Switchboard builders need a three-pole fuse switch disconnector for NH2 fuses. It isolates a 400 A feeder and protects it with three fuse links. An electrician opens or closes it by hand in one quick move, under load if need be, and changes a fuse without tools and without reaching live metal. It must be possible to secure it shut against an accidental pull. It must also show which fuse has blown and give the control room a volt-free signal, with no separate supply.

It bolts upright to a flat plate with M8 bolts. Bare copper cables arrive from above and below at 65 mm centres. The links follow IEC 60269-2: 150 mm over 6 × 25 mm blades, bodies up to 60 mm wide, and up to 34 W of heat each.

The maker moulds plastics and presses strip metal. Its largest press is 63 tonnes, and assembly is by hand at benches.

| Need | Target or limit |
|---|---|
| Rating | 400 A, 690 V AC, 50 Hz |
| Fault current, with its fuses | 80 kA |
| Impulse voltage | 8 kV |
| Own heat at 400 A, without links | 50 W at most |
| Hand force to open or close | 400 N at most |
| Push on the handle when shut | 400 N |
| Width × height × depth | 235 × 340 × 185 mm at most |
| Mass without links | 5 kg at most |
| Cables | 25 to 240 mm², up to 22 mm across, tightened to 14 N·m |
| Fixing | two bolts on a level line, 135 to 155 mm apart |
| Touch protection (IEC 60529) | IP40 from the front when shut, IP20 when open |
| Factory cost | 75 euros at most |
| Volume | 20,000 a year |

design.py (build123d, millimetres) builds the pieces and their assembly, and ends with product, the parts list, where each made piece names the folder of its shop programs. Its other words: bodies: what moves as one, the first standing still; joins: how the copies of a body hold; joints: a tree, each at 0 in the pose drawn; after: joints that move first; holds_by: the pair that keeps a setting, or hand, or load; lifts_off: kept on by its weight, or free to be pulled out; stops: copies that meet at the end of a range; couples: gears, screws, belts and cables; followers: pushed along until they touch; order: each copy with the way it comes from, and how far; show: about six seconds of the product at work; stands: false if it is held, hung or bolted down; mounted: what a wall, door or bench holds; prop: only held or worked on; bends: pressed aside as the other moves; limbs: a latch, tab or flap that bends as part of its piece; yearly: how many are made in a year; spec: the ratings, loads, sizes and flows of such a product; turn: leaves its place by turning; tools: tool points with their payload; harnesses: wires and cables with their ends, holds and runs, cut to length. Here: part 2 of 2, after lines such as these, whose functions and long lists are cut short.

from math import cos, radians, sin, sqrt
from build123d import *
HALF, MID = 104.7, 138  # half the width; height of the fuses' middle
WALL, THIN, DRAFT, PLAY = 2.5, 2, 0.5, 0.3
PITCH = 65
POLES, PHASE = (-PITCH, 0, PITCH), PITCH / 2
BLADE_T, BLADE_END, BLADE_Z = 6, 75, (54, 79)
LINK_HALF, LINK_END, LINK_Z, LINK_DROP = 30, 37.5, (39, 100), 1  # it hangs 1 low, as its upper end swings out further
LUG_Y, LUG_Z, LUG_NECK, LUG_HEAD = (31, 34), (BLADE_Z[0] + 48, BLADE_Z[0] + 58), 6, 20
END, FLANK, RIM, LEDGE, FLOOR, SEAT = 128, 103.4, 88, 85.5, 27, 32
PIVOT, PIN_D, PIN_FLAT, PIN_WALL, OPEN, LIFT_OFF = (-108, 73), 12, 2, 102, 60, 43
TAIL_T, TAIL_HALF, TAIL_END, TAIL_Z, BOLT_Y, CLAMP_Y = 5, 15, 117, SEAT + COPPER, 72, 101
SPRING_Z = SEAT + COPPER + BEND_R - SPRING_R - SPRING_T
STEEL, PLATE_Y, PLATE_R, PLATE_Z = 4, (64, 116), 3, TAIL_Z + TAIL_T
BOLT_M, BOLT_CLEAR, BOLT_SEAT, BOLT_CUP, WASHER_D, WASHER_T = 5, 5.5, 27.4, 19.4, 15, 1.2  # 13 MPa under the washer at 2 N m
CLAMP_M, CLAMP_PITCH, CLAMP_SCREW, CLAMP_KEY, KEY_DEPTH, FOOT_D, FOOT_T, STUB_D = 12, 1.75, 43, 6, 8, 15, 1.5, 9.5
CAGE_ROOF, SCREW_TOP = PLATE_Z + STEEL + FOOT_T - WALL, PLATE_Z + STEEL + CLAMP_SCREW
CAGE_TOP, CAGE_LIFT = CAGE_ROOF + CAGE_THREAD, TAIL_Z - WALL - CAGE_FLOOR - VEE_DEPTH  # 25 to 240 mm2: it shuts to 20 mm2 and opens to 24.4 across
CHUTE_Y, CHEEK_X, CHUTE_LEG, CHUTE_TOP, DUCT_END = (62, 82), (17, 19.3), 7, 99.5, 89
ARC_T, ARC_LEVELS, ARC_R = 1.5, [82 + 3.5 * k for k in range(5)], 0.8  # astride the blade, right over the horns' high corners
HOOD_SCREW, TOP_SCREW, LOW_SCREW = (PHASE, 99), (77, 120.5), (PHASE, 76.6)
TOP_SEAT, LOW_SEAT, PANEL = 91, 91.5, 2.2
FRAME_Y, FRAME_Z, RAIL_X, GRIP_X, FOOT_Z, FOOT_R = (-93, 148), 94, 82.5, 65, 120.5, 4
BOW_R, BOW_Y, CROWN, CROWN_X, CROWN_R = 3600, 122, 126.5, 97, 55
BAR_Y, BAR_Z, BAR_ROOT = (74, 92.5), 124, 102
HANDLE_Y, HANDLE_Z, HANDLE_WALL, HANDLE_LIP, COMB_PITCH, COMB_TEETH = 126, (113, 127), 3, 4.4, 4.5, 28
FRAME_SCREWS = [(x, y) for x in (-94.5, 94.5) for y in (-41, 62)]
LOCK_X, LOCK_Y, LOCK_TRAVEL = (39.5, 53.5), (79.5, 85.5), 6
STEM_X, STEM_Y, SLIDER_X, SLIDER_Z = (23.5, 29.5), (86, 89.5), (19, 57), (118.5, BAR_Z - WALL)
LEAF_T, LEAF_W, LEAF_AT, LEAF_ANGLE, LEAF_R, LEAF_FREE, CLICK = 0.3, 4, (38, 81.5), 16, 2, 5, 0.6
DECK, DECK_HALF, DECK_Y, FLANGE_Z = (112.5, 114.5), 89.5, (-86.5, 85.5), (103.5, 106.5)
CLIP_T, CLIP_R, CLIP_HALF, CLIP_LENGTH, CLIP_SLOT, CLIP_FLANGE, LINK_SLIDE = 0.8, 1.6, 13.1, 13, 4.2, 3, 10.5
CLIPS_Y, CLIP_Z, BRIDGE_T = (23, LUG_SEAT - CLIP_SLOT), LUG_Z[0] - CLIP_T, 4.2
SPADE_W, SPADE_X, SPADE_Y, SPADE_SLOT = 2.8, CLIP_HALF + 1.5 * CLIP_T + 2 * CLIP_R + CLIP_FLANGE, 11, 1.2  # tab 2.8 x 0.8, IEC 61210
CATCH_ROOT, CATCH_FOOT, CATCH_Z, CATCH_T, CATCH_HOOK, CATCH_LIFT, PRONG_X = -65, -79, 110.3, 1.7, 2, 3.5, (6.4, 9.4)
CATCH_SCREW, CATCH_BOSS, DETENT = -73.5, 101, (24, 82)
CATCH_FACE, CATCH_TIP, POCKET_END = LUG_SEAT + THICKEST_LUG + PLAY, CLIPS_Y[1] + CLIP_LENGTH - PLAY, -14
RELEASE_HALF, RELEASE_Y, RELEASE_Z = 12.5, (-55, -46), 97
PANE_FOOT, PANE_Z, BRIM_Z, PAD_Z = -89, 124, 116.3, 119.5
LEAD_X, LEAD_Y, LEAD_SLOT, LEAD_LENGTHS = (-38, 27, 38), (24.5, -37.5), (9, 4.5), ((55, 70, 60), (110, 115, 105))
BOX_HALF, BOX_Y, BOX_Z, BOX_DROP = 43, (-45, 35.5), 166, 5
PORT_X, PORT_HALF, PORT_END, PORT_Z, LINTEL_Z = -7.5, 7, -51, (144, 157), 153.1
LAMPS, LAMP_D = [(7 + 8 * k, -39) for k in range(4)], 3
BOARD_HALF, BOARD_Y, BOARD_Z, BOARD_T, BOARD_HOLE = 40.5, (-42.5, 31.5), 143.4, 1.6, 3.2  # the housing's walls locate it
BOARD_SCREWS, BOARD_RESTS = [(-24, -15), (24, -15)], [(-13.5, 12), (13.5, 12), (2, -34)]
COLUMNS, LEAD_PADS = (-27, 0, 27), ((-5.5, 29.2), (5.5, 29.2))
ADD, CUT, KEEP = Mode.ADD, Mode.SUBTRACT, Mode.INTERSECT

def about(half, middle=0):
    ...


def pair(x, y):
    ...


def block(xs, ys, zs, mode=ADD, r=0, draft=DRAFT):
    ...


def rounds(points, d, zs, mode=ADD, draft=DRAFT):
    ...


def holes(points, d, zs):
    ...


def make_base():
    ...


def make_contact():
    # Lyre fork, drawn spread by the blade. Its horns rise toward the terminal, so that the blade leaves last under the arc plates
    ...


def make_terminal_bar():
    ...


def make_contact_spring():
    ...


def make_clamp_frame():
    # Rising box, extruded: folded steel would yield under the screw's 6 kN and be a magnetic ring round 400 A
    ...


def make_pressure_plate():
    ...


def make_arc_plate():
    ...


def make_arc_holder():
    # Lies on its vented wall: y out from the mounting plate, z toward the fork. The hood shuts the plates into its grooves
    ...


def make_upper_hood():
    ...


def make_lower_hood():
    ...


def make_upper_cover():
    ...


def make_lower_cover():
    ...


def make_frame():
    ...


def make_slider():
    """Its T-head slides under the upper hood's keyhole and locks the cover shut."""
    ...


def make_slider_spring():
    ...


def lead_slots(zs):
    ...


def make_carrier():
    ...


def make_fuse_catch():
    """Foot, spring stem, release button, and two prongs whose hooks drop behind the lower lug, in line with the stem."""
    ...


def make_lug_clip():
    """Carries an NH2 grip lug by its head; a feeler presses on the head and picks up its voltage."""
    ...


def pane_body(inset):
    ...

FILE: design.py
def make_window():
    """Its sunk middle is the monitor's floor."""
    body, hollow = pane_body(0), pane_body(THIN)
    with BuildPart() as pins:  # they hold the clips down
        sides = [side for x in POLES for side in about(CLIP_HALF + 3.8, x)]
        rounds([(side, y + CLIP_LENGTH / 2) for side in sides[1:-1] for y in CLIPS_Y], 2.2, (CROWN, DECK[1] + CLIP_T))
        add(body, mode=KEEP)
    with BuildPart() as window:
        add(body)
        block(about(DECK_HALF - 2), (DECK_Y[0], BAR_Y[0] + WALL), (DECK[1], BRIM_Z))
        add(hollow, mode=CUT)
        add(pins.part)
        for y in CLIPS_Y:
            block(about(PITCH + SPADE_X + 0.3), (y - PLAY, y + CLIP_LENGTH + PLAY), (DECK[1], DECK[1] + CLIP_T), CUT)
        block(about(RAIL_X - 0.1), (PANE_FOOT, PANE_FOOT + THIN), (DECK[1], FRAME_Z + 1.5))
        rounds(BOARD_SCREWS, 11, (PAD_Z, BOARD_Z))  # posts under the board
        rounds(BOARD_SCREWS, 7.2, (PAD_Z - THIN, BOARD_Z - THIN), CUT)
        rounds(BOARD_RESTS, 3, (PAD_Z, BOARD_Z))
        holes(BOARD_SCREWS, BOARD_HOLE, (PAD_Z, BOARD_Z))
        lead_slots((PAD_Z - THIN, PAD_Z))
    return window.part


def monitor_body(inset):
    half, front, top = BOX_HALF - inset, BOX_Z - inset, BOX_Y[1] - inset
    with BuildPart() as body:
        block(about(half), (BOX_Y[0] + inset, top), (PAD_Z, front), r=2.5 - inset)
        with BuildSketch(Plane.YZ):  # the top curves down toward the front
            with BuildLine():
                arc = RadiusArc((top + 0.1, PAD_Z + 4), (top - BOX_DROP, BOX_Z), -220)
                Polyline(arc @ 1, (top + 1, BOX_Z), arc @ 0)
            make_face()
        extrude(amount=BOX_HALF, both=True, mode=CUT)
        with BuildSketch(Plane.XZ):  # a facet down each side of the face
            Polygon((half - 7, front), (half, front - 2), (half, front), align=None)
            mirror(about=Plane.YZ)
        extrude(amount=END, both=True, mode=CUT)
    return body.part


def port_opening(zs, depth):
    with BuildPart() as opening:
        block(about(PORT_HALF, PORT_X), zs, (-PORT_END, -depth))
    return Rot(X=90) * opening.part


def make_monitor_housing():
    body, hollow, top = monitor_body(0), monitor_body(THIN), BOARD_Z + BOARD_T
    with BuildPart() as housing:
        add(body)
        block(about(PORT_HALF + THIN, PORT_X), (PORT_END, BOX_Y[0] + 1), (PORT_Z[0] - THIN, BOX_Z))  # shroud of the signal plug
        add(hollow, mode=CUT)
        add(port_opening((PORT_Z[0], BOX_Z - THIN), BOX_Y[0] + 0.4), mode=CUT)
        block(about(PORT_HALF + 1.5, PORT_X), (BOX_Y[0] + 1, BOARD_Y[0] + 1.3), (BOX_Z - THIN, LINTEL_Z))  # shuts the port over the header
        add(port_opening(PORT_Z, BOARD_Y[0]), mode=CUT)
        rounds(BOARD_SCREWS, 6.4, (BOX_Z - THIN, top))
        rounds(BOARD_SCREWS, 2.3, (top, BOX_Z - THIN - 1), CUT)
        holes(LAMPS, LAMP_D, (BOX_Z - THIN, BOX_Z))
    return housing.part


def make_light_pipe():
    inside = BOX_Z - THIN
    with BuildPart() as pipe:
        block((LAMPS[0][0] - 2.5, LAMPS[-1][0] + 2.5), about(2.5, LAMPS[0][1]), (inside, inside - 1.5))  # tie bar
        rounds(LAMPS, LAMP_D - 0.25, (inside, BOX_Z))
        rounds([(x + 4, y) for x, y in LAMPS[::2]], 2.2, (inside - 1.5, BOARD_Z + BOARD_T + PLAY))  # feet shut it in over the board
        rounds(LAMPS, LAMP_D, (inside - 1.5, BOARD_Z + BOARD_T + 2))
    return pipe.part


def make_board():
    with BuildPart() as board:
        block(about(BOARD_HALF), BOARD_Y, (0, BOARD_T), draft=0)
        holes(BOARD_SCREWS, BOARD_HOLE, (0, BOARD_T))
    return board.part


def make_fuse_body():
    with BuildPart() as body:  # the user's link
        block(about(LINK_HALF), about(LUG_Y[0]), LINK_Z, draft=0)
        fillet(body.edges().filter_by(Axis.Y), 5)
    return body.part


def make_fuse_blade():
    """End plate, blade and grip lug of the link."""
    with BuildPart() as blade:
        block(about(LINK_HALF), (LUG_Y[0], LINK_END), LINK_Z, draft=0)
        fillet(blade.edges().filter_by(Axis.Y), 5)
        block(about(LUG_NECK / 2), LUG_Y, (LINK_Z[1], LUG_Z[0]), draft=0)
        block(about(LUG_HEAD / 2), LUG_Y, LUG_Z, draft=0)
        block(about(BLADE_T / 2), (LINK_END, BLADE_END), BLADE_Z, draft=0)
        chamfer(blade.edges().filter_by(Axis.Y).filter_by_position(Axis.Z, BLADE_Z[0] - 1, BLADE_Z[0] + 1), 1.5)
    return blade.part


def pan_screw(d, length, head, height, tip):
    with BuildPart() as screw:
        rounds([(0, 0)], head, (0, height), draft=0)
        fillet(screw.edges().sort_by(Axis.Z)[-1], height / 2)
        rounds([(0, 0)], d, (0, tip - length), draft=0)
        rounds([(0, 0)], d, (tip - length, -length), draft=26)
        with BuildSketch(Plane.XY.offset(height)):
            Rectangle(d, d / 4)
            Rectangle(d / 4, d)
        extrude(amount=-height / 2, mode=CUT)
    return screw.part


def make_clamp_screw(foot=FOOT_D):
    # Its stub is upset inside the box to a foot, which stops it against the box's roof, wide open, before it meets the hood
    shank = CLAMP_SCREW - FOOT_T
    with BuildPart() as screw:
        rounds([(0, 0)], CLAMP_M, (0, -shank), draft=0)
        rounds([(0, 0)], foot, (-shank, -shank - FOOT_T * (FOOT_D / foot) ** 2), draft=0)
        with BuildSketch():
            RegularPolygon(CLAMP_KEY / 2, 6, major_radius=False)
        extrude(amount=-KEY_DEPTH, mode=CUT)
    return screw.part


def washer(d):
    with BuildPart() as ring:
        rounds([(0, 0)], d, (0, WASHER_T), draft=0)
        holes([(0, 0)], BOLT_M + PLAY, (0, WASHER_T))
    return ring.part


UPRIGHT = Pos(0, 0, MID) * Rot(90, 0, 0)
ROWS = [UPRIGHT, UPRIGHT * Rot(0, 0, 180)]
TERMINALS = [UPRIGHT * Pos(x, 0, 0) * Rot(0, 0, turn) for turn in (0, 180) for x in POLES]

if __name__ == "__main__":
    contact, spring, cage, plate, clamp_screw = make_contact(), make_contact_spring(), make_clamp_frame(), make_pressure_plate(), make_clamp_screw()
    bar, holder, arc_plate, wide_washer, spring_washer = make_terminal_bar(), make_arc_holder(), make_arc_plate(), washer(WASHER_D), washer(11)
    clip, catch, link, blade = make_lug_clip(), make_fuse_catch(), make_fuse_body(), make_fuse_blade()
    contact_screw, board_screw = pan_screw(BOLT_M, 20, 9.5, 3.7, 0.6), pan_screw(2.9, 13, 5.5, 2.4, 2.3)
    screw, long_screw = (pan_screw(3.5, length, 6.6, 2.9, 2.8) for length in (13, 19))
    assembly = Compound(children=[
        UPRIGHT * make_base(),  # Base-1
        *[t * Pos(0, 0, SEAT) * contact for t in TERMINALS],  # Contact
        *[t * Pos(0, 0, TAIL_Z) * bar for t in TERMINALS],  # Terminal bar
        *[t * Pos(0, 0, SPRING_Z) * spring for t in TERMINALS],  # Contact spring
        *[t * Pos(0, 0, PLATE_Z) * plate for t in TERMINALS],  # Pressure plate
        *[t * Pos(0, CLAMP_Y, WALL) * cage for t in TERMINALS],  # Clamp frame
        *[t * Pos(0, CLAMP_Y, SCREW_TOP) * clamp_screw for t in TERMINALS],  # Clamp screw
        *[t * Pos(0, BOLT_Y, BOLT_SEAT - WASHER_T) * wide_washer for t in TERMINALS],  # Wide washer
        *[t * Pos(0, BOLT_Y, BOLT_SEAT - 2 * WASHER_T) * spring_washer for t in TERMINALS],  # Spring washer
        *[t * Pos(0, BOLT_Y, BOLT_SEAT - 2 * WASHER_T) * Rot(180, 0, 0) * contact_screw for t in TERMINALS],  # Contact screw
        *[UPRIGHT * Pos(x, CHUTE_Y[1], 0) * Rot(90, 0, 0) * holder for x in POLES],  # Arc holder
        *[UPRIGHT * Pos(x, 0, z) * arc_plate for x in POLES for z in ARC_LEVELS],  # Arc plate
        ROWS[0] * make_upper_hood(),  # Upper hood-1
        ROWS[1] * make_lower_hood(),  # Lower hood-1
        Pos(0, 0, MID + END) * Rot(0, 0, 180) * make_upper_cover(),  # Upper cover-1
        Pos(0, 0, MID - END) * Rot(180, 0, 0) * make_lower_cover(),  # Lower cover-1
        *[row * Pos(*p, RIM) * screw for row in ROWS for p in pair(*HOOD_SCREW)],  # Screw
        *[ROWS[0] * Pos(*p, RIM) * screw for p in pair(*LOW_SCREW)],  # Screw
        *[ROWS[0] * Pos(*p, TOP_SEAT + PANEL - 0.03) * screw for p in pair(*TOP_SCREW)],  # Screw
        *[ROWS[1] * Pos(*p, LOW_SEAT + PANEL - 0.03) * long_screw for p in pair(*LOW_SCREW)],  # Long screw
        UPRIGHT * make_frame(),  # Frame-1
        UPRIGHT * make_carrier(),  # Carrier-1
        UPRIGHT * make_window(),  # Window-1
        *[UPRIGHT * Pos(*p, FLANGE_Z[0]) * Rot(180, 0, 0) * screw for p in FRAME_SCREWS],  # Screw
        *[UPRIGHT * Pos(x, y, CLIP_Z) * clip for y in CLIPS_Y for x in POLES],  # Lug clip
        *[t * catch for t in TERMINALS[:3]],  # Fuse catch
        *[t * Pos(0, CATCH_SCREW, CATCH_BOSS - WALL) * Rot(180, 0, 0) * screw for t in TERMINALS[:3]],  # Screw
        UPRIGHT * make_slider(),  # Slider-1
        UPRIGHT * Pos(*LEAF_AT, SLIDER_Z[0]) * Rot(180, 0, 0) * make_slider_spring(),  # Slider spring-1
        UPRIGHT * Pos(0, 0, BOARD_Z) * make_board(),  # Board-1
        UPRIGHT * make_monitor_housing(),  # Monitor housing-1
        UPRIGHT * make_light_pipe(),  # Light pipe-1
        *[UPRIGHT * Pos(*p, BOARD_Z - THIN) * Rot(180, 0, 0) * board_screw for p in BOARD_SCREWS],  # Monitor screw
        *[Pos(Z=-LINK_DROP) * t * link for t in TERMINALS[:3]],  # Fuse body
        *[Pos(Z=-LINK_DROP) * t * blade for t in TERMINALS],  # Fuse blade
    ])


def at(x, y, z):
    """A point of the pieces in the upright product."""
    return [x, -z, MID + y]


def copies(name, first, last):
    return [f"{name}-{k}" for k in range(first, last + 1)]


def fuse_link(k):
    return [f"Fuse body-{k}", f"Fuse blade-{k}", f"Fuse blade-{k + 3}"]


def clamp_thread(male, zs):
    return [{"male": male, "d": CLAMP_M, "pitch": CLAMP_PITCH, "from": [0, 0, zs[0]], "to": [0, 0, zs[1]]}]


def made(folder, material, finish, **more):
    return {"folder": folder, "material": material, "finish": finish, **more}


FRONT, REAR, UP, DOWN, ACROSS = [0, -1, 0], [0, 1, 0], [0, 0, 1], [0, 0, -1], [1, 0, 0]
NYLON, BLUE, GREY, LINK = "PA6-GF30 V0", "#8599ab plastic", "#7d7f80 plastic", "NH2 gG fuse link 400 A 690 V, IEC 60269-2"
SIX = list(enumerate([(x, s) for s in (1, -1) for x in POLES], 1))
HINGE = {"at": at(0, *PIVOT), "axis": ACROSS}


def lead(pole, row):
    """A pigtail of the board: through window and deck to a flag receptacle on one lug clip's tab."""
    x, y, name = LEAD_X[pole], LEAD_Y[row], f"{'LT'[row]}{pole + 1}"
    side, pad = 1 if x > POLES[pole] else -1, (COLUMNS[pole] + LEAD_PADS[row][0], LEAD_PADS[row][1])
    tab, inside = at(POLES[pole] + side * SPADE_X, CLIPS_Y[row] + SPADE_Y - SPADE_W / 2, DECK[0] - 6), PAD_Z + 8
    way = [at(x, y, DECK[1]), at(x, y, PAD_Z + 1)]
    if row:
        lane = BOX_HALF - 8 if pole != 1 else 10
        way += [at(lane if x > 0 else -lane, along, inside) for along in about(8, BOARD_SCREWS[0][1])]
    return {
        "name": f"Lead {name}", "after": "Board-1",
        "ends": {"clip": {"on": f"Lug clip-{3 * row + pole + 1}", "by": "flag 2.8", "at": tab, "out": DOWN, "after": "Monitor screw-1"},
                 "pad": {"board": "Board-1", "ref": f"J{3 * row + pole + 1}", "out": REAR}},
        "runs": [["clip", LEAD_LENGTHS[row][pole], *way, at(*pad, BOARD_Z - 6), "pad"]],
        "wires": [[name, "clip.1", "pad.1", f"AWG22 silicone 1000 V {('brown', 'black', 'grey')[pole]}", 0.02]],
    }


product = {
    "name": "NH2 three-pole fuse switch disconnector with fuse monitor",
    "yearly": 20000,
    "pieces": {
        "Base": made("base", NYLON, "#333335 plastic"),
        "Contact": made("contact", "copper ETP", "silver"),
        "Terminal bar": made("terminal_bar", "copper ETP", "silver"),
        "Contact spring": made("contact_spring", "spring steel", "zinc steel"),
        "Pressure plate": made("pressure_plate", "mild steel S235", "zinc steel"),
        "Clamp frame": made("clamp_frame", "aluminium 6061-T6", "tin", threads=clamp_thread(False, (CAGE_TOP, CAGE_ROOF))),
        "Clamp screw": made("clamp_screw", "bolt steel 23MnB4", "zinc steel", set=True, threads=clamp_thread(True, (0, FOOT_T - CLAMP_SCREW))),
        "Arc holder": made("arc_holder", NYLON, "#333335 plastic"),
        "Arc plate": made("arc_plate", "steel DC01", "zinc steel"),
        "Upper hood": made("upper_hood", NYLON, "#b4b9bf plastic"),
        "Lower hood": made("lower_hood", NYLON, "#b4b9bf plastic"),
        "Upper cover": made("upper_cover", NYLON, BLUE),
        "Lower cover": made("lower_cover", NYLON, BLUE),
        "Frame": made("frame", NYLON, BLUE),
        "Carrier": made("carrier", NYLON, GREY),
        "Window": made("window", "PC V0", "smoky grey clear"),
        "Lug clip": made("lug_clip", "phosphor bronze", "silver", flexible=True),
        "Fuse catch": made("fuse_catch", NYLON, GREY),
        "Slider": made("slider", NYLON, "#a9bccd plastic"),
        "Slider spring": made("slider_spring", "stainless spring steel 301", "stainless steel", flexible=True),
        "Board": made("board", "FR4", "green"),
        "Monitor housing": made("monitor_housing", "PC-ABS V0", BLUE),
        "Light pipe": made("light_pipe", "PC", "smoky black clear"),
        "Contact screw": {"bought": "ISO7045 M5x20"},
        "Wide washer": {"bought": "washer ISO 7093 M5", "material": "steel", "finish": "zinc steel", "grams": 1.5},
        "Spring washer": {"bought": "conical spring washer DIN 6796 M5", "material": "spring steel", "finish": "zinc steel", "grams": 0.7},
        "Screw": {"bought": "TAPPING 3.5x13"},
        "Long screw": {"bought": "TAPPING 3.5x19"},
        "Monitor screw": {"bought": "TAPPING 2.9x13"},
        "Fuse body": {"bought": LINK, "material": "ceramic steatite", "finish": "#35332f paint", "grams": 380, "prop": True},
        "Fuse blade": {"bought": LINK, "material": "copper", "finish": "silver", "grams": 100, "prop": True},
    },
    "bodies": {
        "base": ["Base-1"],
        "cover": ["Frame-1", "Carrier-1", "Window-1", "Slider spring-1", "Board-1", "Monitor housing-1", "Light pipe-1", *copies("Screw", 9, 15),
                  *copies("Monitor screw", 1, 2), *copies("Lug clip", 1, 6), *copies("Fuse catch", 1, 3)],
        **{f"link {k}": fuse_link(k) for k in (1, 2, 3)},
        "slider": ["Slider-1"],
        **{f"box {k}": [f"Clamp frame-{k}"] for k, _ in SIX},
        **{f"spindle {k}": [f"Clamp screw-{k}"] for k, _ in SIX},
    },
    "joins": [[f"Terminal bar-{k}", f"Contact-{k}", "weld"] for k, _ in SIX],
    "joints": [
        # The cover lifts off only wide open. The detents hold it shut when empty, the forks with links in, and the lock bars it
        {"name": "open", "type": "hinge", "on": "base", "moves": "cover", **HINGE, "range": [0, OPEN], "lifts_off": True,
         "holds_by": ["detent 1", "Base-1"]},
        # A link rubs under the feelers, is latched at 0 by its catch, and lifts out to the rear only at the far end
        *[{"name": f"fuse {k}", "type": "slide", "on": "cover", "moves": f"link {k}", "at": at(x, 0, LUG_Z[0]), "axis": UP, "range": [0, LINK_SLIDE],
           "after": {"open": OPEN, f"catch {k}": CATCH_LIFT}, "lifts_off": True, "holds_by": [f"Lug clip-{k}", f"Fuse blade-{k}"]} for k, x in enumerate(POLES, 1)],
        {"name": "lock", "type": "slide", "on": "cover", "moves": "slider", "at": at(*LEAF_AT, SLIDER_Z[1]), "axis": ACROSS, "range": [0, LOCK_TRAVEL],
         "holds_by": ["Slider spring-1", "Slider-1"]},
        # A clamp screw has no bearing: it turns in the box's thread, captive by its foot
        *[{"name": f"tighten {k}", "type": "hinge", "on": "base", "moves": f"spindle {k}", "at": at(x, s * CLAMP_Y, SCREW_TOP), "axis": REAR,
           "range": [0, 360 * CAGE_LIFT / CLAMP_PITCH]} for k, (x, s) in SIX],
        *[{"name": f"clamp {k}", "type": "slide", "on": "base", "moves": f"box {k}", "at": at(x, s * CLAMP_Y, FLOOR), "axis": FRONT,
           "range": [0, CAGE_LIFT]} for k, (x, s) in SIX],
    ],
    "couples": [{"follows": f"clamp {k}", "drive": f"tighten {k}", "ratio": CLAMP_PITCH / 360, "between": [f"Clamp frame-{k}", f"Clamp screw-{k}"]} for k, _ in SIX],
    "limbs": [
        *[{"name": f"catch {k}", "of": f"Fuse catch-{k}", "box": [[-CLIP_HALF, CATCH_ROOT + 3, RELEASE_Z - 1], [CLIP_HALF, CATCH_TIP + 1, DECK[1] + 1]],
           "at": at(x, CATCH_ROOT + 3, CATCH_Z + 1), "axis": ACROSS, "range": [0, CATCH_LIFT]} for k, x in enumerate(POLES, 1)],
        *[{"name": f"detent {k}", "of": "Carrier-1", "box": [[s * 99 - 3, DETENT[0] - 5, DETENT[1] - 4], [s * 99 + 3, DETENT[0] + 5, FLANGE_Z[0] - 0.5]],
           "at": at(s * 99, DETENT[0], FLANGE_Z[0] - 0.5), "axis": [0, 0, s], "range": [0, 3]} for k, s in enumerate((-1, 1), 1)],
    ],
    "followers": [{"joint": f"detent {k}", "between": [f"detent {k}", "Base-1"], "toward": -1} for k in (1, 2)],
    "bends": [["Slider spring-1", "Slider-1"]],
    "stops": [
        *[{"joint": "open", "at": end, "between": ["Frame-1", "Base-1"]} for end in (0, OPEN)],
        *[{"joint": f"fuse {k}", "at": 0, "between": [f"Fuse blade-{k + 3}", f"Lug clip-{k + 3}"]} for k in (1, 2, 3)],
        *[{"joint": f"fuse {k}", "at": LINK_SLIDE, "between": [f"Fuse blade-{k}", "Carrier-1"]} for k in (1, 2, 3)],
        *[{"joint": "lock", "at": end, "between": ["Slider-1", "Frame-1"]} for end in (0, LOCK_TRAVEL)],
        *[{"joint": f"clamp {k}", "at": 0, "between": [f"Clamp frame-{k}", f"Clamp screw-{k}"]} for k, _ in SIX],
        *[{"joint": f"clamp {k}", "at": CAGE_LIFT, "between": [f"Clamp frame-{k}", f"Terminal bar-{k}"]} for k, _ in SIX],
    ],
    "order": [
        {"put": ["Base-1"]},
        *[step for k, (x, s) in SIX for step in (
            {"group": f"box {k}", "steps": [{"put": [f"Clamp frame-{k}"]}, {"put": [f"Clamp screw-{k}"], "from": FRONT, "travel": 30}]},
            {"group": f"terminal {k}", "steps": [
                {"put": [f"Contact-{k}"]},
                {"put": [f"Terminal bar-{k}"], "from": [0, 0, s], "travel": 25},
                {"put": [f"Contact spring-{k}"], "from": [0, 0, -s], "travel": 25},
                {"put": [f"Pressure plate-{k}"], "from": [0, 0, s], "travel": 60},
                {"put": [f"@box {k}"], "from": [0, 0, s], "travel": 35}]},
            {"put": [f"@terminal {k}"], "from": FRONT, "travel": 95})],
        *[{"put": copies(name, 1, 6), "from": REAR, "travel": 50} for name in ("Wide washer", "Spring washer", "Contact screw")],
        *[step for k in (1, 2, 3) for step in (
            {"group": f"chute {k}", "steps": [{"put": [f"Arc holder-{k}"]}, {"put": copies("Arc plate", 5 * k - 4, 5 * k), "from": DOWN, "travel": 20}]},
            {"put": [f"@chute {k}"], "from": FRONT, "travel": 75})],
        {"put": ["Upper hood-1", "Lower hood-1"], "from": FRONT, "travel": 70},
        {"put": copies("Screw", 1, 6), "from": FRONT, "travel": 20},
        {"put": ["Upper cover-1"], "from": UP, "travel": 20},
        {"put": ["Lower cover-1"], "from": DOWN, "travel": 65},
        {"put": copies("Screw", 7, 8) + copies("Long screw", 1, 2), "from": FRONT, "travel": 20},
        {"group": "monitor", "steps": [  # built face down; the cover is laid over it
            {"put": ["Monitor housing-1"]}, {"put": ["Light pipe-1"], "from": REAR, "travel": 50}, {"put": ["Board-1"], "from": REAR, "travel": 50}]},
        {"group": "cover", "steps": [
            {"put": ["Carrier-1"]},
            {"put": [*copies("Lug clip", 1, 6), "Slider spring-1"], "from": FRONT, "travel": 20},
            {"put": copies("Fuse catch", 1, 3), "from": FRONT, "travel": 20},
            {"put": ["Window-1"], "from": FRONT, "travel": 45},
            {"put": ["Slider-1"], "path": [[0, -3, 0], [0, 0, 20]]},
            {"put": ["Frame-1"], "from": FRONT, "travel": 100},
            {"put": copies("Screw", 9, 15), "from": REAR, "travel": 40},
            {"put": ["@monitor"], "from": FRONT, "travel": 50},
            {"put": copies("Monitor screw", 1, 2), "from": REAR, "travel": 80},
            *[{"put": fuse_link(k), "path": [[0, 0, LINK_SLIDE], [0, 70, 0]]} for k in (1, 2, 3)]]},
        {"put": ["@cover"], "turn": {**HINGE, "angle": OPEN}, "path": [[0, 0, LIFT_OFF], [0, -60, 0]]},
    ],
    "harnesses": [lead(pole, row) for row in (0, 1) for pole in range(3)],  # the signal plug and its cable are the installer's
    "show": [
        {"light": True, "seconds": 0.8},
        {"light": False, "seconds": 0.1},
        {"move": {"open": OPEN}, "seconds": 2},
        {"move": {"open": 0}, "seconds": 1.5},
        {"light": True, "seconds": 0.6},
        {"move": {"lock": LOCK_TRAVEL}, "seconds": 0.6},
        {"move": {"lock": 0}, "seconds": 0.6},
    ],
    "stands": False,
    "mounted": ["Base-1"],
    "spec": {
        # Loss and mass are without links. IP40 holds from the front when shut; the vents at sides and ends are IP20
        "size": [209.4, None, 306], "volts": 690, "amps": 400, "hz": 50, "ka": 80, "bil_kv": 8, "watts_lost": 42, "cooling": "AN", "ip": 40, "grams": 4200,
        "loads": [{"on": "Frame-1", "newtons": 400, "way": REAR, "at": at(0, HANDLE_Y + 10, HANDLE_Z[1])}, {"joint": "tighten 2", "newton_metres": 14}],
        "mates": [["Contact-2", "NH2 base", at(0, 0, sum(BLADE_Z) / 2), UP]],
        # The cover draws all three links; each is then freed by its own catch
        "swap": {"pull": FRONT, "grip": "Frame-1", "release": "catch 2", "live": True, "tools": False},
    },
}
